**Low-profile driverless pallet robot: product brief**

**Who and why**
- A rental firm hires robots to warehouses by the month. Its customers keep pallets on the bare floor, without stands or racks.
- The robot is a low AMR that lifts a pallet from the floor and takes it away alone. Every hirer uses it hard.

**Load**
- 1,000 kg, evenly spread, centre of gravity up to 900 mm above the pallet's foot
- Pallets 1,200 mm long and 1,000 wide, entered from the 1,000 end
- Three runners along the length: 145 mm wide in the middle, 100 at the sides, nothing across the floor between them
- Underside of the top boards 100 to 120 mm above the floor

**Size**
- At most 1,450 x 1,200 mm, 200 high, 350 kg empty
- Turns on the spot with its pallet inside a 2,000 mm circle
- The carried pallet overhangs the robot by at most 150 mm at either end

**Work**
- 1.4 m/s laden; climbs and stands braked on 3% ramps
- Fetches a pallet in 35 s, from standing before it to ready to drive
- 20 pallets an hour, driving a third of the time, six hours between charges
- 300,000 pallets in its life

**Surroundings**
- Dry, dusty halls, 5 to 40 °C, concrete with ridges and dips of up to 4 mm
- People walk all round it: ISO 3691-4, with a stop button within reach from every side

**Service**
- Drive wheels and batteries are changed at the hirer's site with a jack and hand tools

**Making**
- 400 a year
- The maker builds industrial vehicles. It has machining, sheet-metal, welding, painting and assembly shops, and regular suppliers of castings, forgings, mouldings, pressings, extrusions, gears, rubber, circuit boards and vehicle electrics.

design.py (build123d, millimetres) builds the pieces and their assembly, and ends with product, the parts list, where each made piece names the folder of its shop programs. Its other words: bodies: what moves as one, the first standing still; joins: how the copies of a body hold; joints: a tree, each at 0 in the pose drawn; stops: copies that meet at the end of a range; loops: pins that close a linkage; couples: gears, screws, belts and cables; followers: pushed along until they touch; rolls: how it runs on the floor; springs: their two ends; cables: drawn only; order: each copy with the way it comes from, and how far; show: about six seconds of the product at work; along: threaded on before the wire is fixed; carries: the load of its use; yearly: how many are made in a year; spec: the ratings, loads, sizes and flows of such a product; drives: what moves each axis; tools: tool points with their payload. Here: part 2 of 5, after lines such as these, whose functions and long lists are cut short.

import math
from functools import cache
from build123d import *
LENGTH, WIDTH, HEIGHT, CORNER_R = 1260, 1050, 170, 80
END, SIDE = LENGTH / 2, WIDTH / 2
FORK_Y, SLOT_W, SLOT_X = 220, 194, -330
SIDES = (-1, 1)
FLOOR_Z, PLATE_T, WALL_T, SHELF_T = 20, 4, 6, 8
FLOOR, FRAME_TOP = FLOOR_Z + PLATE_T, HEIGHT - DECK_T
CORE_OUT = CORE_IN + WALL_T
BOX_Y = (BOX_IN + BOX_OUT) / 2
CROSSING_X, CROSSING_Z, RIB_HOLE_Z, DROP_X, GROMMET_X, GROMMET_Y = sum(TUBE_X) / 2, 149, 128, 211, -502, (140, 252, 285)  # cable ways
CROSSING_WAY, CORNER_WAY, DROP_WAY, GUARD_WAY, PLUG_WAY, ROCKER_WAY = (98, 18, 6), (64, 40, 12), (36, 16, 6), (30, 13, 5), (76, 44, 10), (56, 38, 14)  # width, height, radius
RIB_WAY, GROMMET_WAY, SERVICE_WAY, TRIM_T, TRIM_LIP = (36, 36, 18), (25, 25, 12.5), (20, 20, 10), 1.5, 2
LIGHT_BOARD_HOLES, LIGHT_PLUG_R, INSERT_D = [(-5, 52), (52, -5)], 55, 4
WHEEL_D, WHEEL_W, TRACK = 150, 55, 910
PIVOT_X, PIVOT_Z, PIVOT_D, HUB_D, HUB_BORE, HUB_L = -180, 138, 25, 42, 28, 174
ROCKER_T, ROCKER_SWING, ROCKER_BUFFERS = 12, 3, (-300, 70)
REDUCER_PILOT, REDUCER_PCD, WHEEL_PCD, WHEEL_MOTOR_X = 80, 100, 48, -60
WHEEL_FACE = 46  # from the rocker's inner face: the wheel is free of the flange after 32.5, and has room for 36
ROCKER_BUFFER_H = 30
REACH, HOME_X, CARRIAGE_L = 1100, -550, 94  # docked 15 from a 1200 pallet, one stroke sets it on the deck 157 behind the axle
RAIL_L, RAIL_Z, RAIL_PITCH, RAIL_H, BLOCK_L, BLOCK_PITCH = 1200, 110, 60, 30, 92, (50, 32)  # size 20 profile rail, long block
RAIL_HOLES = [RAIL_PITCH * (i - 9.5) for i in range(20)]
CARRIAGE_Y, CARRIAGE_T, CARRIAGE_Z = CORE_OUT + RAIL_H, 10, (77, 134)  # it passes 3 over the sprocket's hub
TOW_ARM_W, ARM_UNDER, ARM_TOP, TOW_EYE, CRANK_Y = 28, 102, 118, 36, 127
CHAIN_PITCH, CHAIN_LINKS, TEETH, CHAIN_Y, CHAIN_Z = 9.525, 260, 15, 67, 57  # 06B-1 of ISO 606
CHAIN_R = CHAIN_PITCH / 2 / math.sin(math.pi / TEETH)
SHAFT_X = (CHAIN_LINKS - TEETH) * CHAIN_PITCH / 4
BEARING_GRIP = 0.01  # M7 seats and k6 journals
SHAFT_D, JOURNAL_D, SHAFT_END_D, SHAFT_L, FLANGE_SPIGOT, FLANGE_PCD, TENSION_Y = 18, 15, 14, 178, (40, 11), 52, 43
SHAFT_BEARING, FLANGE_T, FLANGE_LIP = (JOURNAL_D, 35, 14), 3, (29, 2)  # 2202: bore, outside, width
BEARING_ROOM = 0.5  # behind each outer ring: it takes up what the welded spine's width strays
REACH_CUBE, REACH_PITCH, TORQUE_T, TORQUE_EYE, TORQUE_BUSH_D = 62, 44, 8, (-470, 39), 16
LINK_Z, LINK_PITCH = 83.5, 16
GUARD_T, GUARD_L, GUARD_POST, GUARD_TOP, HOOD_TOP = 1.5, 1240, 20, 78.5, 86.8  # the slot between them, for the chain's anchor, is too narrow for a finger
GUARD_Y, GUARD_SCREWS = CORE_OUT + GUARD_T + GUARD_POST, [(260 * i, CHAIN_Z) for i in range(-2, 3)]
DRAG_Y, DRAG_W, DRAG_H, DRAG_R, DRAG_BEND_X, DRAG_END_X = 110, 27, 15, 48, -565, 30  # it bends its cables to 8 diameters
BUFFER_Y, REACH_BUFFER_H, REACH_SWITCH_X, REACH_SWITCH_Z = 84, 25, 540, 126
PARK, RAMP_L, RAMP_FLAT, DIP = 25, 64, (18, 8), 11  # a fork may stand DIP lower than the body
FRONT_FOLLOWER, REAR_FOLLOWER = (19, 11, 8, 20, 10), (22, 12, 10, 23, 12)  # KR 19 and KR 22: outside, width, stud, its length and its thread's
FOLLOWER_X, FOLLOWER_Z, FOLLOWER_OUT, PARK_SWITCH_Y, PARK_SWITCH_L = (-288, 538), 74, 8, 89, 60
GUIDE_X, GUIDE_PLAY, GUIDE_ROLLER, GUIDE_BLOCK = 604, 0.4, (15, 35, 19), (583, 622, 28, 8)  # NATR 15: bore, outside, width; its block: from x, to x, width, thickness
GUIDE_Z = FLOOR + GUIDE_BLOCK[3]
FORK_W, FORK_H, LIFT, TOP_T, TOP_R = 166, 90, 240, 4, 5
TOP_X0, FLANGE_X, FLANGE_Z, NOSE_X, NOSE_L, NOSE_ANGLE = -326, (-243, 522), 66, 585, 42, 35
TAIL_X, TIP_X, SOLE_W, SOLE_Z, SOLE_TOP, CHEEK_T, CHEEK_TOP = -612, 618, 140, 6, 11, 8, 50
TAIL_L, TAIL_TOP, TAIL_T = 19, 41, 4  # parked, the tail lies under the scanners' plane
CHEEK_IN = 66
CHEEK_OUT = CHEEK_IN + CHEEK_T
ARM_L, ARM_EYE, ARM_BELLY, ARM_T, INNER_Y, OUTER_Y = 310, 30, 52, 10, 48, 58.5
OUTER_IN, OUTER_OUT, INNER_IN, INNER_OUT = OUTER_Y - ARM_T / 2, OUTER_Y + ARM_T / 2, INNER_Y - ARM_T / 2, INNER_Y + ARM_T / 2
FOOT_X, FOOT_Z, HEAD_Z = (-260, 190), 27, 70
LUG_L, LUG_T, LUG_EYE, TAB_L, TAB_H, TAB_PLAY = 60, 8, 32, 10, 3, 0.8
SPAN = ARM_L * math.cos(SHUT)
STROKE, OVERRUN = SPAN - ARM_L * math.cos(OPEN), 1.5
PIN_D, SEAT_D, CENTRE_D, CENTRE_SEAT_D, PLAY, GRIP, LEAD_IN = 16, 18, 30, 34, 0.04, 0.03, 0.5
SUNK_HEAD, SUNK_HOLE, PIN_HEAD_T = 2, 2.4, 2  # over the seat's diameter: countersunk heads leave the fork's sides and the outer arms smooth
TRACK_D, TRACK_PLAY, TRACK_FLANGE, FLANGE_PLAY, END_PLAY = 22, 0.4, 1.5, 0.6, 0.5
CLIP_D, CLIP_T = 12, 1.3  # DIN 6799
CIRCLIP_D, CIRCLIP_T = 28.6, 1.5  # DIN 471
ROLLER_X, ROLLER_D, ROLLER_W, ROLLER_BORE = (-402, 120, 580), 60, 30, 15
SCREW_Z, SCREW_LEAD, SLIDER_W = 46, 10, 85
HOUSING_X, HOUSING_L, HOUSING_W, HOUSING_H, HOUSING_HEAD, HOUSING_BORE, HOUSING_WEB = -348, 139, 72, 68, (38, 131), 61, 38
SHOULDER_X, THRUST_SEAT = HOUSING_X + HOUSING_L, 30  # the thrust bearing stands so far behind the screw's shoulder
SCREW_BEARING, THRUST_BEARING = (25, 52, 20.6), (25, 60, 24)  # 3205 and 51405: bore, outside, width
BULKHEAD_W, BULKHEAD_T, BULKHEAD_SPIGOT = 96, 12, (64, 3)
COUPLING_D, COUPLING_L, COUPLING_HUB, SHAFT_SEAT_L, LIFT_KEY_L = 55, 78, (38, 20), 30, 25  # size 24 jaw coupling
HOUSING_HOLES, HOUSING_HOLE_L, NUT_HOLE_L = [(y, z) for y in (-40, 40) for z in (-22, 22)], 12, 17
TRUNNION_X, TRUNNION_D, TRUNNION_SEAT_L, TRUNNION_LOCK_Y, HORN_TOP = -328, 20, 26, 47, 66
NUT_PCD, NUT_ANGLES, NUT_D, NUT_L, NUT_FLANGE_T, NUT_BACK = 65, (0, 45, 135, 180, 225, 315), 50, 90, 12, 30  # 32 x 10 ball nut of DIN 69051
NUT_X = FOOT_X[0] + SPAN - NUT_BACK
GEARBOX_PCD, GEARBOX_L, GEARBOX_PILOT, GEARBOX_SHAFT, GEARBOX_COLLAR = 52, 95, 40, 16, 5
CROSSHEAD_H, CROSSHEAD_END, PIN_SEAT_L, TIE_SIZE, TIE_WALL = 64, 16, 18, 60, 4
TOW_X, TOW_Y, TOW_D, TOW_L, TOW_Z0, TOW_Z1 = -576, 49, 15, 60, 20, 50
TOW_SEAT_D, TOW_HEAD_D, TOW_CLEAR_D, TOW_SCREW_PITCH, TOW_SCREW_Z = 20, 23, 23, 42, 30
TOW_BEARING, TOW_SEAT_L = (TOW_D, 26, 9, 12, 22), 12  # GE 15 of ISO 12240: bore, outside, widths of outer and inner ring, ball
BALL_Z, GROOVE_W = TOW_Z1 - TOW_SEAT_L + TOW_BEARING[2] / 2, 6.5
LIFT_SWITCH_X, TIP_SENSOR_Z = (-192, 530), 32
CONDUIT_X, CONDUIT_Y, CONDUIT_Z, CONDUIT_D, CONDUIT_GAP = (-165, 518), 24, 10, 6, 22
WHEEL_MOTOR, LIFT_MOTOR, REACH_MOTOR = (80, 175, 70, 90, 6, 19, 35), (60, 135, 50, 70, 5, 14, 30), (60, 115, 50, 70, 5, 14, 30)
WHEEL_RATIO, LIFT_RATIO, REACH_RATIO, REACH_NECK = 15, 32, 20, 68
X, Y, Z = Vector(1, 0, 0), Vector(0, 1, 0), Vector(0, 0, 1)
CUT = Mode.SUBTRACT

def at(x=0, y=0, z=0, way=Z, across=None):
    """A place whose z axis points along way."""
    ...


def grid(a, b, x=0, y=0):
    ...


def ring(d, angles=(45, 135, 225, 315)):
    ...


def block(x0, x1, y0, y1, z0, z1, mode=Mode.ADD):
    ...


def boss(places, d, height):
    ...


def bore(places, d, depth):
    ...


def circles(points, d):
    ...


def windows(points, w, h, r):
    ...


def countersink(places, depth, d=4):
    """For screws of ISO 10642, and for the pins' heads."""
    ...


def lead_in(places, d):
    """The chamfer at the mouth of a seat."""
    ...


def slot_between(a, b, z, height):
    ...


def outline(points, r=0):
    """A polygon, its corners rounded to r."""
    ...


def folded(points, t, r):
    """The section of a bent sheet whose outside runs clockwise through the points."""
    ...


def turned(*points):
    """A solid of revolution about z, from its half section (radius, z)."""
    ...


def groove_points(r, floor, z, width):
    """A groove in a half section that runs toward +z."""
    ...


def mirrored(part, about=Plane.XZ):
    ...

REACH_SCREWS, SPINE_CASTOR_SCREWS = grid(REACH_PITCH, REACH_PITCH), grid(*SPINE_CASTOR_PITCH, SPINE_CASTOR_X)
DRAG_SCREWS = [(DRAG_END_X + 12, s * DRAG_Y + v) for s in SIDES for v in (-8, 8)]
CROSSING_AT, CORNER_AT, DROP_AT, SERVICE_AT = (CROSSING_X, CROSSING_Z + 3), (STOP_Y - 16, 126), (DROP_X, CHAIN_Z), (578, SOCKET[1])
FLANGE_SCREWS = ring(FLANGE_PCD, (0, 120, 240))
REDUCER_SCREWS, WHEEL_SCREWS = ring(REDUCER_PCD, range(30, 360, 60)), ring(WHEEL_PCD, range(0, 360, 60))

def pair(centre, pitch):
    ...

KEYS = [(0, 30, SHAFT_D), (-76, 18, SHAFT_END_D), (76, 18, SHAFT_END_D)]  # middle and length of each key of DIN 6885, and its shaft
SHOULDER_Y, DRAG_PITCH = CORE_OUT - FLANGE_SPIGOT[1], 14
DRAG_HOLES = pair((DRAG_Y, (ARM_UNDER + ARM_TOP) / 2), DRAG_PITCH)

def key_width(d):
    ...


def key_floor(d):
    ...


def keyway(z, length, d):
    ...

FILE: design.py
def shaft_bar():
    """The bearings abut its middle; they pass freely over its ends."""
    a, b, c, h = (SHAFT_D - PLAY) / 2, (JOURNAL_D + BEARING_GRIP) / 2, (SHAFT_END_D - PLAY) / 2, SHAFT_L / 2
    end = SHOULDER_Y + SHAFT_BEARING[2]
    half = [(a, SHOULDER_Y - LEAD_IN), (a - LEAD_IN, SHOULDER_Y), (b, SHOULDER_Y), (b, end), (c, end + 2), (c, h - 0.8), (c - 0.8, h), (0, h)]
    return turned(*half, *[(x, -z) for x, z in reversed(half)])


@cache
def make_cross_shaft():
    with BuildPart() as piece:
        add(shaft_bar())
        for key in KEYS:
            keyway(*key)
    return piece.part


@cache
def make_bearing_flange():
    """Its spigot enters the spine wall at z = 0. Its bearing is self-aligning, and bears the 1.5 degrees by which the welded walls' seats may be out of line."""
    seat, r, deep = (SHAFT_BEARING[1] - BEARING_GRIP) / 2, (FLANGE_SPIGOT[0] - PLAY) / 2, -FLANGE_SPIGOT[1]
    lip, floor, face = FLANGE_LIP[0] / 2, deep + SHAFT_BEARING[2] + BEARING_ROOM, FLANGE_T + FLANGE_LIP[1]
    with BuildPart() as piece:
        add(turned((seat + 0.5, deep), (r - 0.5, deep), (r, deep + 0.5), (r, 0), (32, 0), (32, FLANGE_T - 0.5), (31.5, FLANGE_T), (20.5, FLANGE_T), (20.5, face - 0.5), (20, face),
                   (lip, face), (lip, floor), (seat, floor), (seat, deep + 0.5)))
        bore([at(u, v, FLANGE_T) for u, v in FLANGE_SCREWS], 5.5, FLANGE_T)
    return piece.part


@cache
def make_torque_arm():
    """The reach gearmotor rides on the cross shaft, and this arm holds it against turning."""
    h, (x, z) = REACH_CUBE / 2 - 1, (TORQUE_EYE[0] + SHAFT_X, TORQUE_EYE[1] - CHAIN_Z)
    with BuildPart() as piece:
        with BuildSketch(Plane.XZ):
            add(outline([(-h, -h), (x + 12, -h), (x + 12, z + 10), (h, h), (-h, h)], 6))
            circles([(0, 0)], 36)
            circles(REACH_SCREWS, 6.6)
            circles([(x, z)], 6)
        extrude(amount=TORQUE_T / 2, both=True)
    return piece.part


IDLER_END = CHAIN_Y + 12.7


def idler_bar():
    r, g = (PIN_D - PLAY) / 2, IDLER_END
    half = [(r, g), (CLIP_D / 2, g), (CLIP_D / 2, g + CLIP_T + 0.05), (r, g + CLIP_T + 0.05), (r, g + 3.5), (r - 0.8, g + 4.3), (0, g + 4.3)]
    return turned(*half, *[(x, -z) for x, z in reversed(half)])


@cache
def make_idler_axle():
    with BuildPart() as piece:
        add(idler_bar())
        bore([at(PIN_D / 2, 0, s * TENSION_Y, X) for s in SIDES], 6, PIN_D)
    return piece.part


@cache
def make_carriage():
    face = CARRIAGE_Y + CARRIAGE_T
    with BuildPart() as piece:
        block(-CARRIAGE_L / 2, CARRIAGE_L / 2, CARRIAGE_Y, face, *CARRIAGE_Z)
        with Locations(*[at(x, face, z, Y) for x, z in grid(*BLOCK_PITCH, 0, RAIL_Z)]):
            CounterBoreHole(2.75, 5, 5.5, CARRIAGE_T)
        with Locations(*[at(x, face, z, Y) for x, z in pair((0, LINK_Z), LINK_PITCH)]):
            CounterBoreHole(2.25, 4, 4.5, CARRIAGE_T)
    return piece.part


TOW_EYE_AT = (TOW_X - HOME_X, FORK_Y - TOW_Y)


def tow_arm_blank():
    """It is narrow enough to stand inside the drag chain's bend, and is cranked toward the head beyond it."""
    (x, y), w, e, root = TOW_EYE_AT, TOW_ARM_W / 2, TOW_EYE / 2, CARRIAGE_Y + CARRIAGE_T
    with BuildPart() as piece:
        with BuildSketch() as plan:
            Polygon((w, root), (w, CRANK_Y + 10), (x + e, CRANK_Y + 10 + w - x - e), (x + e, y + e), (x - e, y + e), (x - e, CRANK_Y - w - x + e), (-w, CRANK_Y), (-w, root), align=None)
            fillet(plan.vertices().filter_by_position(Axis.Y, CRANK_Y, y + e), 8)
        extrude(amount=(ARM_TOP - ARM_UNDER) / 2, both=True)
    return piece.part


@cache
def make_tow_arm():
    """It is welded to the carriage. Turned over, it serves the other side."""
    (x, y), h = TOW_EYE_AT, (ARM_TOP - ARM_UNDER) / 2
    with BuildPart() as piece:
        add(tow_arm_blank())
        bore([at(x, y, h)], TOW_SEAT_D, 2 * h)
        lead_in([at(x, y, s * h, s * Z) for s in SIDES], TOW_SEAT_D)
        bore([at(x + TOW_EYE / 2, y, 0, X)], 6, TOW_EYE / 2)
        bore([at(TOW_ARM_W / 2, y, 0, X) for y, _ in DRAG_HOLES], 4, 11)
    return piece.part


@cache
def make_tow_pin():
    """Its head rests on the arm at z = 0, and a set screw enters its groove. The fork's ball slides on its slimmer end."""
    r, big, head = (TOW_D - PLAY) / 2, (TOW_SEAT_D - PLAY) / 2, TOW_HEAD_D / 2
    groove, neck, end = (ARM_UNDER - ARM_TOP) / 2, PARK + TOW_Z1 + 2 - ARM_TOP, BALL_Z - DIP - TOW_BEARING[3] / 2 - 2.5 - ARM_TOP
    return turned((0, end), (r - 1.5, end), (r, end + 2.5), (r, neck), (big, neck + 8), *groove_points(big, big - 1, groove - GROOVE_W / 2, GROOVE_W), (big, 0), (head, 0), (head, 2.5),
                  (head - 0.5, 3), (0, 3))


@cache
def make_chain_hood():
    """It lies on the spine's wall and reaches over the chain; its leg ends short of the bearing flange."""
    low, leg = CHAIN_Z - 8, SHAFT_X - 36
    with BuildPart() as piece:
        extrude(Plane.YZ * folded([(CORE_OUT, low), (CORE_OUT, HOOD_TOP), (GUARD_Y + GUARD_T, HOOD_TOP)], GUARD_T, GUARD_T), amount=GUARD_L / 2, both=True)
        for s in SIDES:
            block(s * leg, s * GUARD_L / 2, CORE_OUT, CORE_OUT + 5, low, HOOD_TOP, CUT)
        with BuildSketch(Plane.XZ.offset(-CORE_OUT)):
            with Locations(*pair((0, low), 2 * DROP_X)):
                RectangleRounded(DROP_WAY[0] + 8, 2 * (DROP_WAY[1] + 4), 8)
            with Locations(*GUARD_SCREWS):
                Circle(2.25)
        extrude(amount=-GUARD_T, mode=CUT)
    return piece.part


@cache
def make_chain_guard():
    low = FLOOR + 3
    with BuildPart() as piece:
        with BuildSketch(Plane.XZ):
            with Locations((0, (low + GUARD_TOP) / 2)):
                RectangleRounded(GUARD_L, GUARD_TOP - low, 3)
            circles([(-SHAFT_X, CHAIN_Z)], 37)  # the sprocket's smooth hub
            with Locations((SHAFT_X + 2, CHAIN_Z)):  # the idler's ring and clip
                SlotCenterToCenter(16, 25, mode=CUT)
            windows([DROP_AT], *GUARD_WAY)
            circles(GUARD_SCREWS, 4.5)
        extrude(amount=GUARD_T / 2, both=True)
    return piece.part


# ================================================================ Fork
TOW_SCREWS = pair((TOW_X, TOW_SCREW_Z), TOW_SCREW_PITCH)
HORN_RISE, HORN_FLAT = 45, 15
PIVOT_PIN_L, AXLE_L, CENTRE_PIN_L = CHEEK_IN - INNER_IN + END_PLAY, ROLLER_W + 1.6, OUTER_IN - INNER_IN + 0.2
TRACK_IN = CHEEK_IN - FLANGE_PLAY - TRACK_FLANGE
SLIDER_CLIP_Y, SLIDER_PIN_Y = TRACK_IN - 0.1 - CLIP_T, SLIDER_W / 2 - PIN_SEAT_L
SPACER_Y = INNER_OUT + 0.2
TRUNNION_L, PULLER_L = TRUNNION_SEAT_L + CHEEK_OUT - HOUSING_HEAD[1] / 2, 9


def slot_ends(travel):
    """They run on past the closed place, so that the rails come down on the cheeks; the cheeks' slots end the lift."""
    return [(x + SPAN - travel + TRACK_PLAY / 2, x + SPAN + OVERRUN) for x in FOOT_X]


CHEEK_SLOTS, RAIL_SLOTS, SLOT_H = slot_ends(STROKE), slot_ends(STROKE + OVERRUN), TRACK_D + TRACK_PLAY
CHEEK_SEATS = [(x, FOOT_Z) for x in FOOT_X] + [(x, ROLLER_D / 2) for x in ROLLER_X]


def roller_slots(ends, z, height):
    for a, b in ends:
        slot_between(a - height / 2, b + height / 2, z, height)


@cache
def make_fork_sole():
    """The cheeks stand out over its edges, and are welded in that corner. The middle rollers twist them outward, so each is also welded inside:
    a fillet of 5, 24 long, begins 3 beyond either end of that roller's window. The narrow windows let the retaining rings in, and the small ones take the lugs' tabs."""
    with BuildPart() as piece:
        with BuildSketch(Plane.XY.offset(SOLE_Z)):
            with Locations(((TAIL_X + TIP_X) / 2, 0)):
                Rectangle(TIP_X - TAIL_X, SOLE_W)
            windows([(x, s * (CHEEK_IN - 16.5)) for x in ROLLER_X for s in SIDES], 54, 33, 2)
            windows([(x + u, s * y) for x in FOOT_X for u, y in ((0, INNER_IN - 2.5), (SPAN, SLIDER_CLIP_Y)) for s in SIDES], 28, 5, 2)
            with Locations(*[p for x in FOOT_X for p in grid(LUG_L - TAB_L, 2 * INNER_Y, x)]):
                Rectangle(TAB_L + TAB_PLAY, LUG_T + TAB_PLAY, mode=CUT)
            circles([(TOW_X, s * TOW_Y) for s in SIDES], TOW_CLEAR_D)
            windows([(-500, 0)], 130, 36, 12)  # air for the motor
            slot_between(CONDUIT_X[0] - CONDUIT_GAP, CONDUIT_X[1] + CONDUIT_GAP, CONDUIT_Y, CONDUIT_D)
            circles([(x, 0) for x in LIFT_SWITCH_X], 4)
        extrude(amount=SOLE_TOP - SOLE_Z)
    return piece.part


@cache
def make_conduit():
    """Sunk in the sole, it takes the sensors' lead under the slider."""
    with BuildPart() as piece:
        with BuildSketch(Plane.YZ.offset(CONDUIT_X[0])):
            Circle(CONDUIT_D / 2)
            Circle(CONDUIT_D / 2 - 1, mode=CUT)
        extrude(amount=CONDUIT_X[1] - CONDUIT_X[0])
    return piece.part


def cheek_plate(slot_h=SLOT_H, stock=0):
    """Its outer face lies toward +y. The screw's pull enters its horn by a pin, clear of any cross weld."""
    horn = [(TRUNNION_X + s * x, z) for s, x, z in ((1, HORN_FLAT + HORN_RISE, CHEEK_TOP), (1, HORN_FLAT, HORN_TOP), (-1, HORN_FLAT, HORN_TOP), (-1, HORN_FLAT + HORN_RISE, CHEEK_TOP))]
    tail = [(TAIL_X + TAIL_L + CHEEK_TOP - TAIL_TOP, CHEEK_TOP), (TAIL_X + TAIL_L, TAIL_TOP), (TAIL_X, TAIL_TOP)]
    with BuildPart() as piece:
        with BuildSketch(Plane.XZ.offset(CHEEK_T / 2)) as face:
            Polygon((TAIL_X, SOLE_TOP), (TIP_X, SOLE_TOP), (TIP_X, CHEEK_TOP), *horn, *tail, align=None)
            fillet(face.vertices().filter_by_position(Axis.X, horn[-1][0] - 1, horn[0][0] + 1), 40)
            roller_slots(CHEEK_SLOTS, FOOT_Z, slot_h)
        extrude(amount=-CHEEK_T - stock)
    return piece.part


@cache
def make_fork_cheek():
    """It is held by its inner face for welding. Then its outer face, on which the guide rollers run, its slots and its seats are machined."""
    with BuildPart() as piece:
        add(cheek_plate())
        bore([at(TRUNNION_X, CHEEK_T / 2, SCREW_Z, Y)], TRUNNION_D, CHEEK_T)
        countersink([at(x, CHEEK_T / 2, z, Y) for x, z in CHEEK_SEATS], CHEEK_T, SEAT_D)
        countersink([at(x, CHEEK_T / 2, z, Y) for x, z in TOW_SCREWS], CHEEK_T, 6)
    return piece.part


@cache
def make_left_fork_cheek():
    return mirrored(make_fork_cheek())


@cache
def make_foot_lug():
    """Two tabs place it in the sole once the cheeks' inside fillets are laid, and are plug-welded from below. It stands 1.5 from the arm and from the retaining ring."""
    top = FOOT_Z + LUG_EYE / 2
    with BuildPart() as piece:
        with BuildSketch(Plane.XZ) as face:
            with Locations((0, (SOLE_TOP + top) / 2)):
                Rectangle(LUG_L, top - SOLE_TOP)
            fillet(face.vertices().group_by(Axis.Y)[-1], 20)
            with Locations(*pair((0, SOLE_TOP - TAB_H / 2), LUG_L - TAB_L)):
                Rectangle(TAB_L, TAB_H)
            circles([(0, FOOT_Z)], PIN_D)
        extrude(amount=LUG_T / 2, both=True)
    return piece.part


def cable_groove(x0, x1):
    block(x0, x1, CONDUIT_Y - 4, CONDUIT_Y + 4, -HOUSING_H / 2, 5 - HOUSING_H / 2, CUT)


@cache
def make_bulkhead():
    """It closes the thrust housing at x = 0, on a spigot; the reducer's pilot enters from -x."""
    d, height = BULKHEAD_SPIGOT
    with BuildPart() as piece:
        block(-BULKHEAD_T, 0, -BULKHEAD_W / 2, BULKHEAD_W / 2, -HOUSING_H / 2, HOUSING_H / 2)
        boss([at(way=X)], d - PLAY, height)
        bore([at(height, 0, 0, X)], GEARBOX_PILOT, BULKHEAD_T + height)
        bore([at(0, y, z, X) for y, z in HOUSING_HOLES], 6.6, BULKHEAD_T)
        with Locations(*[at(height, y, z, X) for y, z in ring(GEARBOX_PCD)]):
            CounterBoreHole(2.75, 4.75, 5.5, BULKHEAD_T + height)
        cable_groove(-BULKHEAD_T, 0)
    return piece.part


@cache
def make_nose_plate():
    with BuildPart() as piece:
        with BuildSketch(Plane.YZ):
            with Locations((0, (SOLE_TOP + CHEEK_TOP) / 2)):
                Rectangle(2 * CHEEK_IN, CHEEK_TOP - SOLE_TOP)
            circles([(0, TIP_SENSOR_Z)], 18)
        extrude(amount=WALL_T)
    return piece.part


@cache
def make_tail_plate():
    """It ties the cheeks against the side force of towing pin and guide rollers."""
    with BuildPart() as piece:
        with BuildSketch(Plane.YZ):
            with Locations((0, (SOLE_TOP + TAIL_TOP) / 2)):
                Rectangle(2 * CHEEK_IN, TAIL_TOP - SOLE_TOP)
        extrude(amount=TAIL_T)
    return piece.part


@cache
def make_fork_top():
    half, flat, a = FORK_W / 2, FORK_W / 2 - TOP_T - TOP_R, math.radians(NOSE_ANGLE)
    lead = (TOP_R + TOP_T) * math.tan(a / 2)
    tip = (NOSE_X + lead + (lead + NOSE_L) * math.cos(a), FORK_H - (lead + NOSE_L) * math.sin(a))
    with BuildPart() as piece:
        section = folded([(-half, FLANGE_Z), (-half, FORK_H), (half, FORK_H), (half, FLANGE_Z)], TOP_T, TOP_R)
        extrude(Plane.YZ.offset(FLANGE_X[0]) * section, amount=FLANGE_X[1] - FLANGE_X[0], dir=X)
        block(TOP_X0, FLANGE_X[0], -flat, flat, FORK_H - TOP_T, FORK_H)  # the flanges leave cam followers and head pins free
        with BuildSketch(Plane.XZ):
            with Locations((FOOT_X[1], (HEAD_Z + CHEEK_TOP) / 2)):
                SlotCenterToCenter(HEAD_Z - CHEEK_TOP, SEAT_D + SUNK_HEAD + 1, rotation=90)
        extrude(amount=half, both=True, mode=CUT)
        extrude(Plane.XZ * folded([(FLANGE_X[1], FORK_H), (NOSE_X + lead, FORK_H), tip], TOP_T, TOP_R), amount=flat, both=True)
        with BuildSketch(Plane((tip[0], 0, tip[1]), x_dir=(math.cos(a), 0, -math.sin(a)), z_dir=(math.sin(a), 0, math.cos(a)))):
            for s in SIDES:
                Polygon((0, s * flat), (0, s * (flat - 20)), (-30, s * flat), align=None)
        extrude(amount=-TOP_T, mode=CUT)
    return piece.part


RAIL_FOLLOWERS = [((x, FOLLOWER_Z), follower[2]) for x, follower in zip(FOLLOWER_X, (FRONT_FOLLOWER, REAR_FOLLOWER))]


def rail_plate(slot_h=SLOT_H):
    """Its outer face lies toward +y, and its front clears the cheek's horn."""
    start, end, top = FOLLOWER_X[0] - 16, FOLLOWER_X[1] + 16, FORK_H - TOP_T
    with BuildPart() as piece:
        with BuildSketch(Plane.XZ):
            Polygon((start, top), (start, HORN_TOP - 1), (TRUNNION_X + HORN_FLAT + HORN_RISE + 8, CHEEK_TOP), (end, CHEEK_TOP), (end, top), align=None)
            roller_slots(RAIL_SLOTS, HEAD_Z, slot_h)
        extrude(amount=CHEEK_T / 2, both=True)
    return piece.part


@cache
def make_top_rail():
    """Its slots are milled. It is held by its inner face and welded along that, but not within 20 of a slot, where the fork top only bears on it, and across its ends."""
    with BuildPart() as piece:
        add(rail_plate())
        for (x, z), stud in RAIL_FOLLOWERS:
            bore([at(x, CHEEK_T / 2, z, Y)], stud, CHEEK_T)
        countersink([at(x, CHEEK_T / 2, HEAD_Z, Y) for x in FOOT_X], CHEEK_T, SEAT_D)
    return piece.part


@cache
def make_left_top_rail():
    return mirrored(make_top_rail())


ARM_EYES = [(-ARM_L / 2, SEAT_D), (0, CENTRE_SEAT_D), (ARM_L / 2, SEAT_D)]


def arm_blank(stock=0):
    """Deepest at its centre pivot, where it is bent most."""
    a = math.degrees(math.asin((ARM_BELLY - ARM_EYE) / ARM_L))
    (x0, y0), (x1, y1) = ring(ARM_BELLY, [90 - a])[0], ring(ARM_EYE, [90 - a])[0]
    with BuildPart() as piece:
        with BuildSketch():
            Circle(ARM_BELLY / 2)
            with Locations(*pair((0, 0), ARM_L)):
                Circle(ARM_EYE / 2)
            for s in SIDES:
                Polygon(*[(s * x, s * y) for x, y in ((x0, -y0), (x1 + ARM_L / 2, -y1), (x1 + ARM_L / 2, y1), (x0, y0))], align=None)
            for x, d in ARM_EYES:
                circles([(x, 0)], d)
        extrude(amount=ARM_T / 2 + stock, both=True)
    return piece.part


@cache
def make_scissor_arm():
    """Both sides are faced. The centre pin's head is sunk in +z, which lies outward on an outer arm and inward on an inner one."""
    with BuildPart() as piece:
        add(arm_blank())
        for x, d in ARM_EYES:
            lead_in([at(x, 0, s * ARM_T / 2, s * Z) for s in SIDES], d)
        countersink([at(0, 0, ARM_T / 2)], ARM_T, CENTRE_SEAT_D)
    return piece.part


def headed_pin(seat_d, seat, d, length, clip=None, sunk=False):
    """Its seat, below z = 0, is pressed in up to the head; its journal may end in a groove for a retaining ring (diameter, thickness)."""
    big, r = (seat_d + GRIP) / 2, (d - PLAY) / 2
    end = length + (clip[1] + 2.2 if clip else 0)
    groove = groove_points(r, clip[0] / 2, length, clip[1] + 0.05) if clip else []
    if sunk:
        rim, mouth = (seat_d + SUNK_HEAD) / 2, (seat_d + SUNK_HOLE) / 2
        head = [(0, -seat), (rim, -seat), (rim, mouth - rim - seat), (big, mouth - big - seat)]
    else:
        rim, back = seat_d / 2 + 2, -seat - PIN_HEAD_T
        head = [(0, back), (rim - 0.5, back), (rim, back + 0.5), (rim, -seat), (big, -seat)]
    return turned(*head, (big, -0.5), (big - 0.5, 0), (r, 0), *groove, (r, end - 0.5), (r - 0.5, end), (0, end))


@cache
def make_arm_pin():
    """It carries the outer arm's track roller, whose flange holds it between arm and rail."""
    return headed_pin(SEAT_D, ARM_T, PIN_D, CHEEK_OUT - OUTER_OUT)


@cache
def make_centre_pin():
    """With 7.3 kN across the two arms, its bush bears 25 MPa, and 100 at its edge."""
    return headed_pin(CENTRE_SEAT_D, ARM_T, CENTRE_D, CENTRE_PIN_L, (CIRCLIP_D, CIRCLIP_T), sunk=True)


@cache
def make_pivot_pin():
    return headed_pin(SEAT_D, CHEEK_T, PIN_D, PIVOT_PIN_L, (CLIP_D, CLIP_T), sunk=True)


@cache
def make_roller_axle():
    return headed_pin(SEAT_D, CHEEK_T, ROLLER_BORE, AXLE_L, (CLIP_D, CLIP_T), sunk=True)


GUIDE_SEAT_L = GUIDE_Z - FLOOR_Z


def guide_bar():
    return headed_pin(SEAT_D, GUIDE_SEAT_L, GUIDE_ROLLER[0], GUIDE_ROLLER[2], sunk=True)


@cache
def make_guide_pin():
    """It is pressed in from below; the tapped hole is for a puller."""
    with BuildPart() as piece:
        add(guide_bar())
        bore([at(0, 0, -GUIDE_SEAT_L, -Z)], 5, PULLER_L)
    return piece.part


@cache
def make_slider_pin():
    """It stands on the floor of its seat at z = 0. Its retaining ring lies behind the track roller's flange, and that behind the cheek, so it can't walk out."""
    r, end = (PIN_D - PLAY) / 2, CHEEK_OUT - FLANGE_PLAY - SLIDER_PIN_Y
    return turned((0, 0), (r - 0.5, 0), (r, 0.5), *groove_points(r, CLIP_D / 2, SLIDER_CLIP_Y - SLIDER_PIN_Y, CLIP_T + 0.05), (r, end - 0.5), (r - 0.5, end), (0, end))

def trunnion_bar():
    r, end = (TRUNNION_D - PLAY) / 2, TRUNNION_L
    groove = TRUNNION_LOCK_Y - CHEEK_OUT + end - GROOVE_W / 2
    return turned((0, 0), (r - 0.8, 0), (r, 0.8), *groove_points(r, r - 1.5, groove, GROOVE_W), (r, end - 0.5), (r - 0.5, end), (0, end))


@cache
def make_trunnion_pin():
    """The thrust housing swings on two of them, so the screw lines itself up with its nut. A set screw enters its groove; the tapped hole is for a puller."""
    with BuildPart() as piece:
        add(trunnion_bar())
        bore([at(0, 0, TRUNNION_L)], 5, PULLER_L)
    return piece.part


@cache
def make_track_roller():
    """It runs on a lined bush, and its flange on the inner face of its track."""
    r, a, back, end = TRACK_D / 2, SEAT_D / 2, -TRACK_FLANGE, ARM_T - TRACK_FLANGE
    return turned((a + 0.3, back), (r + 1.7, back), (r + 2, back + 0.3), (r + 2, 0), (r, 0), (r, end - 0.5), (r - 0.5, end), (a + 0.3, end), (a, end - 0.3), (a, back + 0.3))


def spacer(length):
    a = PIN_D / 2 + 0.1
    return turned((a, 0), (10.7, 0), (11, 0.3), (11, length - 0.3), (10.7, length), (a, length))


@cache
def make_spacer_ring():
    return spacer(SLIDER_CLIP_Y - 0.1 - SPACER_Y)


@cache
def make_head_spacer():
    """With the pivot pin's retaining ring, it ties the fork's top to the inner arm sideways."""
    return spacer(CHEEK_IN - END_PLAY - SPACER_Y)


def drilled_seat(d, depth):
    return turned((0, 0), (0, -depth - 0.3 * d), (d / 2, -depth), (d / 2, -LEAD_IN), (d / 2 + LEAD_IN, 0))


def crosshead(x0):
    block(x0, CROSSHEAD_END, -SLIDER_W / 2, SLIDER_W / 2, SCREW_Z - CROSSHEAD_H / 2, SCREW_Z + CROSSHEAD_H / 2)
    add([at(0, s * SLIDER_W / 2, FOOT_Z, s * Y) * drilled_seat(PIN_D, PIN_SEAT_L + 0.3) for s in SIDES], mode=CUT)


@cache
def make_nut_crosshead():
    """x = 0 is the axis of its pins. The ball nut's body is piloted in its bore."""
    face = at(-NUT_BACK, 0, SCREW_Z, -X)
    with BuildPart() as piece:
        crosshead(-NUT_BACK)
        bore([face], NUT_D, CROSSHEAD_END + NUT_BACK)
        lead_in([face], NUT_D)
        bore([at(-NUT_BACK, y, SCREW_Z + z, -X) for y, z in ring(NUT_PCD, NUT_ANGLES)], 8, NUT_HOLE_L)
    return piece.part


@cache
def make_tip_crosshead():
    with BuildPart() as piece:
        crosshead(-CROSSHEAD_END)
    return piece.part


TIE_L = FOOT_X[1] - FOOT_X[0] - 2 * CROSSHEAD_END


@cache
def make_tie_bar():
    """A square tube on the screw's axis: it keeps the nut square to the screw, and shuts the screw's end in."""
    with BuildPart() as piece:
        with BuildSketch(Plane.YZ):
            RectangleRounded(TIE_SIZE, TIE_SIZE, 2 * TIE_WALL)
            RectangleRounded(TIE_SIZE - 2 * TIE_WALL, TIE_SIZE - 2 * TIE_WALL, TIE_WALL, mode=CUT)
        extrude(amount=TIE_L / 2, both=True)
    return piece.part


HOUSING_FILLET, LOCK_SUNK = 11, 13
TRUNNION_LOCKS = [(TRUNNION_X - HOUSING_X, s * TRUNNION_LOCK_Y) for s in SIDES]


@cache
def make_thrust_housing():
    """Its back lies at x = 0. The thrust bearing stands behind its web, packed with grease for life; the sealed bearing before the web and the bulkhead shut it in."""
    (head_l, head_w), back, front = HOUSING_HEAD, at(way=-X), at(HOUSING_L, 0, 0, X)
    with BuildPart() as piece:
        with BuildSketch() as plan:
            Rectangle(head_l, head_w, align=(Align.MIN, Align.CENTER))
            Rectangle(HOUSING_L, HOUSING_W, align=(Align.MIN, Align.CENTER))
            fillet(plan.vertices().group_by(Axis.X)[1].sort_by(Axis.Y)[1:3], HOUSING_FILLET)
        extrude(amount=HOUSING_H / 2, both=True)
        bore([front], SCREW_BEARING[1] - BEARING_GRIP, SCREW_BEARING[2])
        lead_in([front], SCREW_BEARING[1] - BEARING_GRIP)
        bore([front], HOUSING_WEB, THRUST_SEAT)
        bore([back], HOUSING_BORE, HOUSING_L - THRUST_SEAT)
        bore([back], BULKHEAD_SPIGOT[0], BULKHEAD_SPIGOT[1] + 0.5)
        lead_in([back], BULKHEAD_SPIGOT[0])
        bore([at(0, y, z, -X) for y, z in HOUSING_HOLES], 6, HOUSING_HOLE_L)
        add([at(TRUNNION_X - HOUSING_X, s * head_w / 2, 0, s * Y) * drilled_seat(TRUNNION_D, TRUNNION_SEAT_L + 0.5) for s in SIDES], mode=CUT)
        with Locations(*[(x, y, HOUSING_H / 2) for x, y in TRUNNION_LOCKS]):
            CounterBoreHole(3, 4, LOCK_SUNK, HOUSING_H / 2)
        cable_groove(0, HOUSING_L)
    return piece.part


@cache
def make_tow_block():
    """It lies on the cheek's inner face, toward +y, and holds the ball by which the fork is towed."""
    half, seat = CHEEK_IN - TOW_Y, at(0, 0, TOW_Z1)
    with BuildPart() as piece:
        block(-TOW_L / 2, TOW_L / 2, -half, half, TOW_Z0, TOW_Z1)
        bore([seat], TOW_BEARING[1] - GRIP, TOW_SEAT_L)
        lead_in([seat], TOW_BEARING[1] - GRIP)
        bore([seat], TOW_CLEAR_D, TOW_Z1 - TOW_Z0)
        bore([at(x - TOW_X, half, z, Y) for x, z in TOW_SCREWS], 6, 16)
    return piece.part


# ================================================================ Standard parts
NUT_T, WASHER_T = 4, 0.8


def socket(z, flats, depth):
    extrude(Plane.XY.offset(z) * outline(ring(flats / math.cos(math.pi / 6), range(0, 360, 60))), amount=-depth, mode=CUT)


@cache
def make_cap_screw(d, length):
    head, key = {3: (5.5, 2.5), 4: (7, 3), 5: (8.5, 4), 6: (10, 5), 8: (13, 6)}[d]
    with BuildPart() as piece:
        add(turned((0, -length), (d / 2 - 0.5, -length), (d / 2, 0.5 - length), (d / 2, 0), (head / 2, 0), (head / 2, 0.9 * d), (head / 2 - d / 10, d), (0, d)))
        socket(d, key, d / 2)
    return piece.part


@cache
def make_button_screw(d, length):
    head, key = {4: (7.6, 2.5), 5: (9.5, 3), 6: (10.5, 4)}[d]
    h = 0.55 * d
    with BuildPart() as piece:
        add(turned((0, -length), (d / 2 - 0.5, -length), (d / 2, 0.5 - length), (d / 2, 0), (head / 2, 0), (head / 2, 0.15 * h), (0.42 * head, 0.55 * h), (0.25 * head, h), (0, h)))
        socket(h, key, 0.6 * h)
    return piece.part


@cache
def make_sunk_screw(d, length):
    with BuildPart() as piece:
        add(turned((0, -length), (0.4 * d, -length), (d / 2, d / 10 - length), (d / 2, -0.62 * d), (1.12 * d, 0), (0, 0)))
        socket(0, {4: 2.5, 6: 4}[d], 0.45 * d)
    return piece.part


@cache
def make_set_screw(d, length):
    with BuildPart() as piece:
        add(turned((0, -length), (d / 2 - 0.6, -length), (d / 2, 0.6 - length), (d / 2, 0), (0, 0)))
        socket(0, d / 2, length / 2.5)
    return piece.part


@cache
def make_insert():
    return turned((1.5, 0), (1.5, -4), (INSERT_D / 2, -4), (INSERT_D / 2, 0))


@cache
def make_tow_ring():
    """The outer ring of the spherical plain bearing, about its centre."""
    with BuildPart() as piece:
        Cylinder(TOW_BEARING[1] / 2, TOW_BEARING[2])
        Sphere(TOW_BEARING[4] / 2 + 0.02, mode=CUT)
    return piece.part


@cache
def make_tow_ball():
    with BuildPart() as piece:
        Sphere(TOW_BEARING[4] / 2)
        Box(TOW_BEARING[1], TOW_BEARING[1], TOW_BEARING[3], mode=Mode.INTERSECT)
        Cylinder(TOW_D / 2, TOW_BEARING[3], mode=CUT)
    return piece.part


FOLLOWER_COLLAR, HEX_NUT_T, THIN_NUT_T, GUIDE_RACE = 0.5, 6.8, 5, (23, 27)


@cache
def make_cam_follower(follower):
    """Its collar bears at z = 0, and its stud points to -z."""
    d, width, stud, length, _ = follower
    r, a, z0, z1 = d / 2, stud / 2, FOLLOWER_COLLAR, FOLLOWER_COLLAR + width
    with BuildPart() as piece:
        add(turned((0, -length), (a - 0.6, -length), (a, 0.6 - length), (a, 0), (a + 3.5, 0), (a + 3.5, z0), (r - 0.3, z0), (r, z0 + 0.3), (r, z1 - 0.3), (r - 0.3, z1), (0, z1)))
        socket(z1, stud / 2, 5)
    return piece.part


@cache
def make_guide_core():
    """The yoke roller's inner ring with its needles and its two side washers."""
    (d, _, width), (race, washer) = GUIDE_ROLLER, GUIDE_RACE
    return turned((d / 2, 0), (washer / 2, 0), (washer / 2, 2), (race / 2, 2), (race / 2, width - 2), (washer / 2, width - 2), (washer / 2, width), (d / 2, width))


@cache
def make_guide_roller():
    (_, d, width), (race, washer) = GUIDE_ROLLER, GUIDE_RACE
    half = [(d / 2, 1), (d / 2 - 0.5, 0.5), (washer / 2 + 0.1, 0.5), (washer / 2 + 0.1, 2.05), (race / 2 + 0.03, 2.05)]
    return turned(*half, *[(r, width - z) for r, z in reversed(half)])


@cache
def make_nut(d, flats, height=NUT_T):
    with BuildPart() as piece:
        with BuildSketch():
            RegularPolygon(flats / 2, 6, major_radius=False)
            Circle(d / 2, mode=CUT)
        extrude(amount=height)
    return piece.part


@cache
def make_trim(way, t):
    """A rubber channel round a cable way in a plate of thickness t, whose middle is z = 0."""
    with BuildPart() as piece:
        for grow, height, mode in ((TRIM_LIP, t / 2 + TRIM_T, Mode.ADD), (TRIM_LIP + 1, t / 2, CUT), (0, t / 2, Mode.ADD), (-TRIM_T, t / 2 + TRIM_T, CUT)):
            w, h, r = way[0] + 2 * grow, way[1] + 2 * grow, way[2] + grow
            with BuildSketch():
                Circle(r) if w == h else RectangleRounded(w, h, r)
            extrude(amount=height, both=True, mode=mode)
    return piece.part


@cache
def make_standoff(d, flats, length, stud):
    with BuildPart() as piece:
        with BuildSketch():
            RegularPolygon(flats / 2, 6, major_radius=False)
        extrude(amount=length)
        boss([at(0, 0, -stud)], d, stud)
        bore([at(0, 0, length)], d, min(length - 2, 2.5 * d))
    return piece.part


@cache
def make_clip():
    """Retaining ring of DIN 6799, open toward +x."""
    with BuildPart() as piece:
        with BuildSketch():
            Circle(11.5)
            Circle(CLIP_D / 2, mode=CUT)
            Polygon((0, -5.15), (5, -5.15), (12, -6.2), (12, 6.2), (5, 5.15), (0, 5.15), align=None, mode=CUT)
        extrude(amount=CLIP_T)
    return piece.part


@cache
def make_circlip():
    """Retaining ring of DIN 471; it thins toward its lugs, at -y."""
    r, lugs = CIRCLIP_D / 2, pair((0, -16.5), 8.2)
    with BuildPart() as piece:
        with BuildSketch():
            with Locations((0, 0.7)):
                Circle(r + 2.8)
            with Locations(*lugs):
                RectangleRounded(4, 5, 1)
            Circle(r, mode=CUT)
            Rectangle(4.2, CIRCLIP_D, align=(Align.CENTER, Align.MAX), mode=CUT)
            circles(lugs, 2)
        extrude(amount=CIRCLIP_T)
    return piece.part


@cache
def make_torque_bush():
    """Rubber between two sleeves; the outer one ends at z = 0, and the inner one stands on the torque arm."""
    r, foot = (TORQUE_BUSH_D + GRIP) / 2, REACH_CUBE / 2 + TORQUE_T - CORE_OUT
    return turned((3.1, foot), (5, foot), (5, -14), (r - 0.4, -14), (r, -13.4), (r, 0), (5, 0), (5, 3), (3.1, 3))


@cache
def make_ring(inside, outside, length):
    """A wrapped bush, a bearing's ring or a washer."""
    return turned((inside / 2, 0), (outside / 2 - 0.3, 0), (outside / 2, 0.3), (outside / 2, length - 0.3), (outside / 2 - 0.3, length), (inside / 2, length))


@cache
def make_rocker_bush():
    a, r = PIVOT_D / 2, (HUB_BORE + GRIP) / 2
    return turned((a, -20), (r - 0.3, -20), (r, -19.4), (r, 0), (17.5, 0), (17.5, 1.5), (a, 1.5))


@cache
def make_key(length, d):
    with BuildPart() as piece:
        with BuildSketch():
            SlotOverall(length, key_width(d))
        extrude(amount=key_width(d))
    return piece.part


@cache
def make_reach_buffer():
    return turned((0, -WALL_T), (3, -WALL_T), (3, 0), (10, 0), (10, REACH_BUFFER_H - 1), (9, REACH_BUFFER_H), (0, REACH_BUFFER_H))


@cache
def make_rocker_buffer():
    return turned((0, 8), (3, 8), (3, 0), (10, 0), (10, ROCKER_BUFFER_H - 1), (9, ROCKER_BUFFER_H), (0, ROCKER_BUFFER_H))


# ================================================================ Motors and reducers
def plug_places(motor):
    """Power and brake, then encoder: x and z of the two plugs on the motor's +y face."""
    frame, length = motor[:2]
    return [(frame / 5, (22 if motor == WHEEL_MOTOR else 55) - length), (-frame / 5, 22 - length)]


@cache
def make_motor(motor):
    """Flange at z = 0; stator, brake and encoder follow toward -z."""
    frame, length, pilot, pcd, screw, shaft, _ = motor
    with BuildPart() as piece:
        with BuildSketch():
            RectangleRounded(frame, frame, 4)
        extrude(amount=-8)
        for z0, z1, size in ((8, length - 68, frame), (length - 68, length - 66, frame - 2), (length - 66, length - 32, frame), (length - 32, length, frame - 2)):
            with BuildSketch(Plane.XY.offset(-z0)):
                Rectangle(size, size)
                windows(grid(frame, frame), 0.38 * frame, 0.38 * frame, screw)
            extrude(amount=z0 - z1)
        boss([at()], pilot, 3)
        for x, z in plug_places(motor):
            block(x - 7, x + 7, frame / 2 - 2, frame / 2 + 16, z - 9, z + 9)
        bore([at(u, v) for u, v in ring(pcd)], screw + 0.5, 8)
        bore([at(0, 0, 3)], shaft + 0.1, length - 6)
        bore([at(0, 0, -14)], frame / 2 + 0.6, length - 86)
        bore([at(0, 0, 54 - length)], 0.7 * frame + 0.6, 6)
    return piece.part


@cache
def make_rotor(motor):
    """Shaft with its key, magnets and brake disc."""
    frame, length, _, _, _, shaft, out = motor
    with BuildPart() as piece:
        boss([at(0, 0, 10 - length)], shaft, length - 10 + out)
        boss([at(0, 0, 72.3 - length)], frame / 2, length - 86.6)
        boss([at(0, 0, 48.3 - length)], 0.7 * frame, 5.4)
        block(0, shaft / 2 + 2, -key_width(shaft) / 2, key_width(shaft) / 2, 8, out - 2)
    return piece.part


@cache
def make_pinion(motor, length):
    """A reducer's input: the hub on the motor's shaft and the pinion, its teeth undrawn."""
    shaft, out = motor[5:]
    with BuildPart() as piece:
        add(turned((shaft / 2, 5), (shaft / 2 + 6, 5), (shaft / 2 + 6, out + 3), (6, out + 3), (6, length), (0, length), (0, out), (shaft / 2, out)))
        block(0, shaft / 2 + 2.3, -key_width(shaft) / 2, key_width(shaft) / 2, 5, out, CUT)
    return piece.part


def motor_seat(place, motor, length):
    """Pilot, room for the pinion and tapped holes in a reducer's input flange; the shaft enters along the place's z."""
    _, _, pilot, pcd, screw, shaft, out = motor
    outward = place * Rot(180, 0, 0)
    bore([outward], pilot, 4)
    bore([outward], shaft + 12.1, out + 3.2)
    bore([outward], 12.1, length + 2)
    bore([outward * Pos(u, v) for u, v in ring(pcd)], screw, 12)


WHEEL_INPUT = at(WHEEL_MOTOR_X, -41, 0, X)  # from the wheel's axis in the rocker's inner face
REACH_INPUT, LIFT_INPUT = at(REACH_NECK, 0, 0, -X), at(-GEARBOX_L, 0, 0, X)
WHEEL_PINION, REACH_PINION, LIFT_PINION, CARRIER_X = 44, 53, 72, -30


@cache
def make_wheel_reducer():
    with BuildPart() as piece:
        with BuildSketch(Plane.XZ.offset(81)):
            RectangleRounded(80, 80, 12)
        extrude(amount=-72)
        with BuildSketch(Plane.YZ.offset(WHEEL_MOTOR_X)):
            with Locations((-41, 0)):
                RectangleRounded(80, 80, 4)
        extrude(amount=34)
        boss([at(0, -16, 0, Y)], 116, 16)
        boss([at(way=Y)], REDUCER_PILOT - PLAY, WHEEL_FACE - 7)
        bore([at(0, WHEEL_FACE, 0, Y)], 30.1, WHEEL_FACE + 70)
        bore([at(u, 0, v, Y) for u, v in REDUCER_SCREWS], 8, 15)
        motor_seat(WHEEL_INPUT, WHEEL_MOTOR, WHEEL_PINION)
    return piece.part


@cache
def make_wheel_flange():
    with BuildPart() as piece:
        add(turned((0, -69.8), (15, -69.8), (15, WHEEL_FACE - 6.8), (33, WHEEL_FACE - 6.8), (33, WHEEL_FACE + 4), (15, WHEEL_FACE + 4), (15, WHEEL_FACE + 10),
                   (0, WHEEL_FACE + 10)))
        bore([at(u, v, WHEEL_FACE + 4) for u, v in WHEEL_SCREWS], 8, 10.8)
    return piece.part


WHEEL_MID = TRACK / 2 - BOX_Y + ROCKER_T / 2
WEB_Z0, WEB_Z1 = WHEEL_FACE + 4, WHEEL_FACE + 12


@cache
def make_wheel_core():
    z0, z1 = WHEEL_MID - WHEEL_W / 2, WHEEL_MID + WHEEL_W / 2
    with BuildPart() as piece:
        add(turned((54, z0), (62, z0), (62, z1), (52, z1), (50, WEB_Z1), (15, WEB_Z1), (15, WEB_Z0), (48, WEB_Z0), (53, WEB_Z0 - 5)))
        bore([at(u, v, WEB_Z1) for u, v in WHEEL_SCREWS], 9, WEB_Z1 - WEB_Z0)
    return piece.part


@cache
def make_wheel_tyre():
    z0, z1, r = WHEEL_MID - WHEEL_W / 2, WHEEL_MID + WHEEL_W / 2, WHEEL_D / 2
    return turned((62, z0), (r - 3, z0), (r, z0 + 3), (r, z1 - 3), (r - 3, z1), (62, z1))


@cache
def make_reach_reducer():
    h = REACH_CUBE / 2
    with BuildPart() as piece:
        with BuildSketch(Plane.XZ):
            RectangleRounded(REACH_CUBE, REACH_CUBE, 3)
        extrude(amount=h, both=True)
        with BuildSketch(Plane.YZ.offset(h)):
            RectangleRounded(60, 60, 4)
        extrude(amount=REACH_NECK - h)
        bore([at(0, h, 0, Y)], 28.1, REACH_CUBE)
        bore([at(x, h, z, Y) for x, z in REACH_SCREWS], 6, 12)
        motor_seat(REACH_INPUT, REACH_MOTOR, REACH_PINION)
    return piece.part


def keyed_bore(z0, z1, d):
    bore([at(0, 0, z1)], d, z1 - z0)
    block(0, key_floor(d) + key_width(d) + 0.3, -key_width(d) / 2, key_width(d) / 2, z0, z1, CUT)


@cache
def make_reach_sleeve():
    face, end = REACH_CUBE / 2 + 0.1, REACH_CUBE / 2 + 3
    with BuildPart() as piece:
        add(turned((0, -end), (16, -end), (16, -face), (14, -face), (14, face), (16, face), (16, end), (0, end)))
        keyed_bore(-end, end, SHAFT_D)
    return piece.part


@cache
def make_lift_reducer():
    with BuildPart() as piece:
        with BuildSketch(Plane.YZ.offset(-GEARBOX_L)):
            RectangleRounded(60, 60, 4)
        extrude(amount=16)
        boss([at(-GEARBOX_L, 0, 0, X)], 60, GEARBOX_L)
        boss([at(way=X)], GEARBOX_PILOT - PLAY, 3)
        bore([at(3, 0, 0, X)], 17.1, 3 - CARRIER_X)
        bore([at(-12, 0, 0, X)], 36.4, -12 - CARRIER_X)
        bore([at(0, y, z, X) for y, z in ring(GEARBOX_PCD)], 5, 10)
        motor_seat(LIFT_INPUT, LIFT_MOTOR, LIFT_PINION)
    return piece.part


@cache
def make_lift_shaft():
    """With its square-ended key of DIN 6885 B, on which the coupling's steel hub bears 127 MPa at 51 N m."""
    back, tip, end, width = CARRIER_X + 0.2, LIFT_PINION - GEARBOX_L + 0.5, GEARBOX_COLLAR + SHAFT_SEAT_L, key_width(GEARBOX_SHAFT)
    with BuildPart() as piece:
        add(turned((0, tip), (6.3, tip), (6.3, back), (18, back), (18, -12.2), (8.5, -12.2), (8.5, GEARBOX_COLLAR), (GEARBOX_SHAFT / 2, GEARBOX_COLLAR),
                   (GEARBOX_SHAFT / 2, end), (0, end)))
        with Locations((key_floor(GEARBOX_SHAFT) + width / 2, 0, end - SHAFT_SEAT_L / 2)):
            Box(width, width, LIFT_KEY_L)
    return piece.part


# ================================================================ Ball screw, rails and chains
THREAD_L, JOURNAL_L, DRIVE_END_D = NUT_X - NUT_FLANGE_T + NUT_L + 10 - SHOULDER_X, 68, 20
LOCK_NUT_Z = -THRUST_SEAT - THRUST_BEARING[2]
LOCK_THREAD_Z = LOCK_NUT_Z + 3  # the thread runs on under the thrust washer, so that the nut can set the two bearings against each other
SCREW_KEY = (-JOURNAL_L - SHAFT_SEAT_L / 2, 28, DRIVE_END_D)  # the coupling's steel hub bears 93 MPa on it at 51 N m


@cache
def make_ball_screw():
    """Its shoulder lies at z = 0."""
    end, seat, r = -JOURNAL_L - SHAFT_SEAT_L, (25 + BEARING_GRIP) / 2, DRIVE_END_D / 2
    with BuildPart() as piece:
        add(turned((0, end), (r - 0.5, end), (r, end + 0.5), (r, -JOURNAL_L), (12.5, -JOURNAL_L), (12.5, -22), (seat, -21), (seat, 0), (15, 0), (16, 1),
                   (16, THREAD_L - 1.5), (14.5, THREAD_L), (0, THREAD_L)))
        keyway(*SCREW_KEY)
    return piece.part


@cache
def make_ball_nut():
    """Its flange bears on the crosshead at z = 0; there is a wiper in each end."""
    end = NUT_L - NUT_FLANGE_T
    with BuildPart() as piece:
        with BuildSketch():
            Circle(40)
            Rectangle(80, 62, mode=Mode.INTERSECT)
            circles(ring(NUT_PCD, NUT_ANGLES), 9)
        extrude(amount=-NUT_FLANGE_T)
        boss([at()], NUT_D - PLAY, end)
        bore([at(0, 0, end)], 32.1, NUT_L)
        bore([at(0, 0, end), at(0, 0, -NUT_FLANGE_T, -Z)], 41, 1)
    return piece.part


THRUST_BALL_D, THRUST_BALLS, THRUST_R = 13.5, 9, sum(THRUST_BEARING[:2]) / 4


@cache
def make_thrust_washer(inside, outside):
    """Its back lies at z = 0."""
    with BuildPart() as piece:
        add(make_ring(inside, outside, THRUST_BEARING[2] / 2 - 0.3 * THRUST_BALL_D))
        with Locations((0, 0, THRUST_BEARING[2] / 2 + 0.02 * THRUST_BALL_D - 0.02)):
            Torus(THRUST_R, 0.52 * THRUST_BALL_D, mode=CUT)
    return piece.part


@cache
def make_thrust_balls():
    with BuildPart() as piece:
        Cylinder(THRUST_R + 0.58 * THRUST_BALL_D, 0.35 * THRUST_BALL_D)
        Cylinder(THRUST_R - 0.58 * THRUST_BALL_D, THRUST_BALL_D, mode=CUT)
        with PolarLocations(THRUST_R, THRUST_BALLS):
            Sphere(THRUST_BALL_D / 2)
    return piece.part


@cache
def make_lock_nut():
    with BuildPart() as piece:
        add(turned((12.5, 0), (22.5, 0), (22.5, 11), (20, 11), (20, 12), (12.5, 12)))
        with PolarLocations(22.5, 4):
            Box(4, 5, 24, mode=CUT)
    return piece.part


@cache
def make_coupling():
    """Its hubs lie between the shoulders of reducer shaft and screw."""
    r, (hub, collar) = COUPLING_D / 2, COUPLING_HUB
    half = [(0, 0), (hub / 2, 0), (hub / 2, collar), (r, collar), (r, SHAFT_SEAT_L), (r - 1, SHAFT_SEAT_L)]
    with BuildPart() as piece:
        add(turned(*half, *[(x, COUPLING_L - z) for x, z in reversed(half)]))
        keyed_bore(0, SHAFT_SEAT_L + 0.5, GEARBOX_SHAFT)
        keyed_bore(COUPLING_L - SHAFT_SEAT_L - 0.5, COUPLING_L, DRIVE_END_D)
    return piece.part


def rail_section(play):
    w, n, h = 10 + play, 7.3 + play, 17.5
    half = [(w, -play), (w, 0.45 * h), (n, 0.58 * h), (n, 0.68 * h), (w, 0.8 * h), (w, 0.95 * h + play), (w - 0.9, h + play)]
    return Plane.YZ * outline(half + [(-y, z) for y, z in reversed(half)])


@cache
def make_rail():
    with BuildPart() as piece:
        extrude(rail_section(0), amount=RAIL_L / 2, both=True)
        with Locations(*[(x, 0, 17.5) for x in RAIL_HOLES]):
            CounterBoreHole(3, 4.75, 8.5)
    return piece.part


@cache
def make_rail_block():
    with BuildPart() as piece:
        block(13.5 - BLOCK_L / 2, BLOCK_L / 2 - 13.5, -22, 22, 4.6, RAIL_H)
        block(-BLOCK_L / 2, BLOCK_L / 2, -21.3, 21.3, 4.6, RAIL_H - 1.3)
        extrude(rail_section(0.1), amount=BLOCK_L / 2, both=True, mode=CUT)
        bore([at(x, y, RAIL_H) for x, y in grid(*BLOCK_PITCH)], 5, 6)
    return piece.part


def chain_pins():
    """The pins of the closed chain, clockwise from the top of the driving sprocket."""
    run, pins = (CHAIN_LINKS - TEETH) / 2, []
    for k in range(CHAIN_LINKS):
        half, s = divmod(k, CHAIN_LINKS / 2)
        turn = (s - run) * 2 * math.pi / TEETH
        x, y = (s * CHAIN_PITCH - SHAFT_X, CHAIN_R) if s < run else (SHAFT_X + CHAIN_R * math.sin(turn), CHAIN_R * math.cos(turn))
        pins.append((-x, -y) if half else (x, y))
    return pins


@cache
def make_chain():
    with BuildPart() as piece:  # the link plates of each side are drawn as one band
        with BuildSketch(Plane.XY.offset(2.86), Plane.XY.offset(-5.36)):
            SlotCenterToCenter(2 * SHAFT_X, 2 * CHAIN_R + 8.26)
            SlotCenterToCenter(2 * SHAFT_X, 2 * CHAIN_R - 8.26, mode=CUT)
        extrude(amount=2.5)
        boss([(x, y, -2.86) for x, y in chain_pins()], 6.35, 5.72)
    return piece.part


@cache
def make_chain_link():
    """The chain's two ends are pinned to this anchor; the chain is drawn closed and the anchor beside it"""
    with BuildPart() as piece:
        block(-14, 14, CHAIN_Y + 5.38, CARRIAGE_Y, LINK_Z - 4, CHAIN_Z + CHAIN_R + 4)
        block(-14, 14, CARRIAGE_Y - 6, CARRIAGE_Y, LINK_Z - 4, LINK_Z + 4)
        bore([at(x, CARRIAGE_Y, z, Y) for x, z in pair((0, LINK_Z), LINK_PITCH)], 4, 5.5)
    return piece.part


def sprocket_teeth():
    """A gap points along +x."""
    with BuildSketch() as shape:
        Circle(24.85)
        with PolarLocations(CHAIN_R, TEETH):
            Circle(3.22, mode=CUT)
            Polygon((-1.2, -2.98), (2.5, -4.5), (2.5, 4.5), (-1.2, 2.98), align=None, mode=CUT)
    return shape.sketch


@cache
def make_sprocket():
    with BuildPart() as piece:
        extrude(sprocket_teeth(), amount=2.65, both=True)
        boss([at()], 34, 22)
        keyed_bore(-2.65, 22, SHAFT_END_D)
        bore([at(17, 0, 14, X)], 5, 9)
    return piece.part


@cache
def make_idler():
    with BuildPart() as piece:
        extrude(sprocket_teeth(), amount=2.65, both=True)
        bore([at(0, 0, 3)], 28.1, 6)
    return piece.part


@cache
def make_idler_ring():
    half = [(14, 2.8), (16, 2.8), (16, 6), (11, 6), (11, 12.5), (PIN_D / 2, 12.5)]
    return turned(*half, *[(x, -z) for x, z in reversed(half)])


DRAG_LOW, DRAG_FOOT_T = FLOOR + DRAG_H / 2, 2
DRAG_HIGH = DRAG_LOW + 2 * DRAG_R


def drag_chain_side(height):
    with BuildSketch() as shape:
        with Locations((DRAG_BEND_X + END, DRAG_LOW + DRAG_R)):
            SlotCenterToCenter(LENGTH, 2 * DRAG_R + height)
            SlotCenterToCenter(LENGTH, 2 * DRAG_R - height, mode=CUT)
        stub, middle = HOME_X - TOW_ARM_W / 2, DRAG_LOW + DRAG_R
        Polygon((-END, 0), (DRAG_END_X, 0), (DRAG_END_X, middle), (stub, middle), (stub, HEIGHT), (-END, HEIGHT), align=None, mode=Mode.INTERSECT)
    return Plane.XZ * shape.sketch


@cache
def make_drag_chain():
    with BuildPart() as piece:
        extrude(drag_chain_side(DRAG_H), amount=DRAG_W / 2, both=True)
        extrude(drag_chain_side(DRAG_H - 5), amount=DRAG_W / 2 - 2.5, both=True, mode=CUT)
        with Locations(*[(x, 0, DRAG_LOW) for x in range(DRAG_BEND_X + 14, DRAG_END_X - 10, 20)]):
            Box(12, DRAG_W - 5, DRAG_H, mode=CUT)
        block(DRAG_END_X, DRAG_END_X + 20, -DRAG_W / 2, DRAG_W / 2, FLOOR, FLOOR + DRAG_FOOT_T)
        bore([at(x, y - DRAG_Y, FLOOR + DRAG_FOOT_T) for x, y in DRAG_SCREWS[2:]], 4.5, DRAG_FOOT_T)
    return piece.part


DRAG_LIP_T = 3


@cache
def make_drag_chain_end():
    """It lies on the towing arm, and its lip is screwed to the arm's side."""
    side = TOW_ARM_W / 2
    with BuildPart() as piece:
        block(1 - side, side + DRAG_LIP_T, -DRAG_W / 2, DRAG_W / 2, ARM_TOP, DRAG_HIGH + DRAG_H / 2)
        block(side, side + DRAG_LIP_T, -DRAG_W / 2, DRAG_W / 2, ARM_UNDER + 2, ARM_TOP)
        block(-side, side + DRAG_LIP_T, 2.5 - DRAG_W / 2, DRAG_W / 2 - 2.5, DRAG_HIGH - DRAG_H / 2 + 2.5, DRAG_HIGH + DRAG_H / 2 - 2.5, CUT)
        bore([at(side + DRAG_LIP_T, y - DRAG_Y, z, X) for y, z in DRAG_HOLES], 4.5, DRAG_LIP_T)
    return piece.part
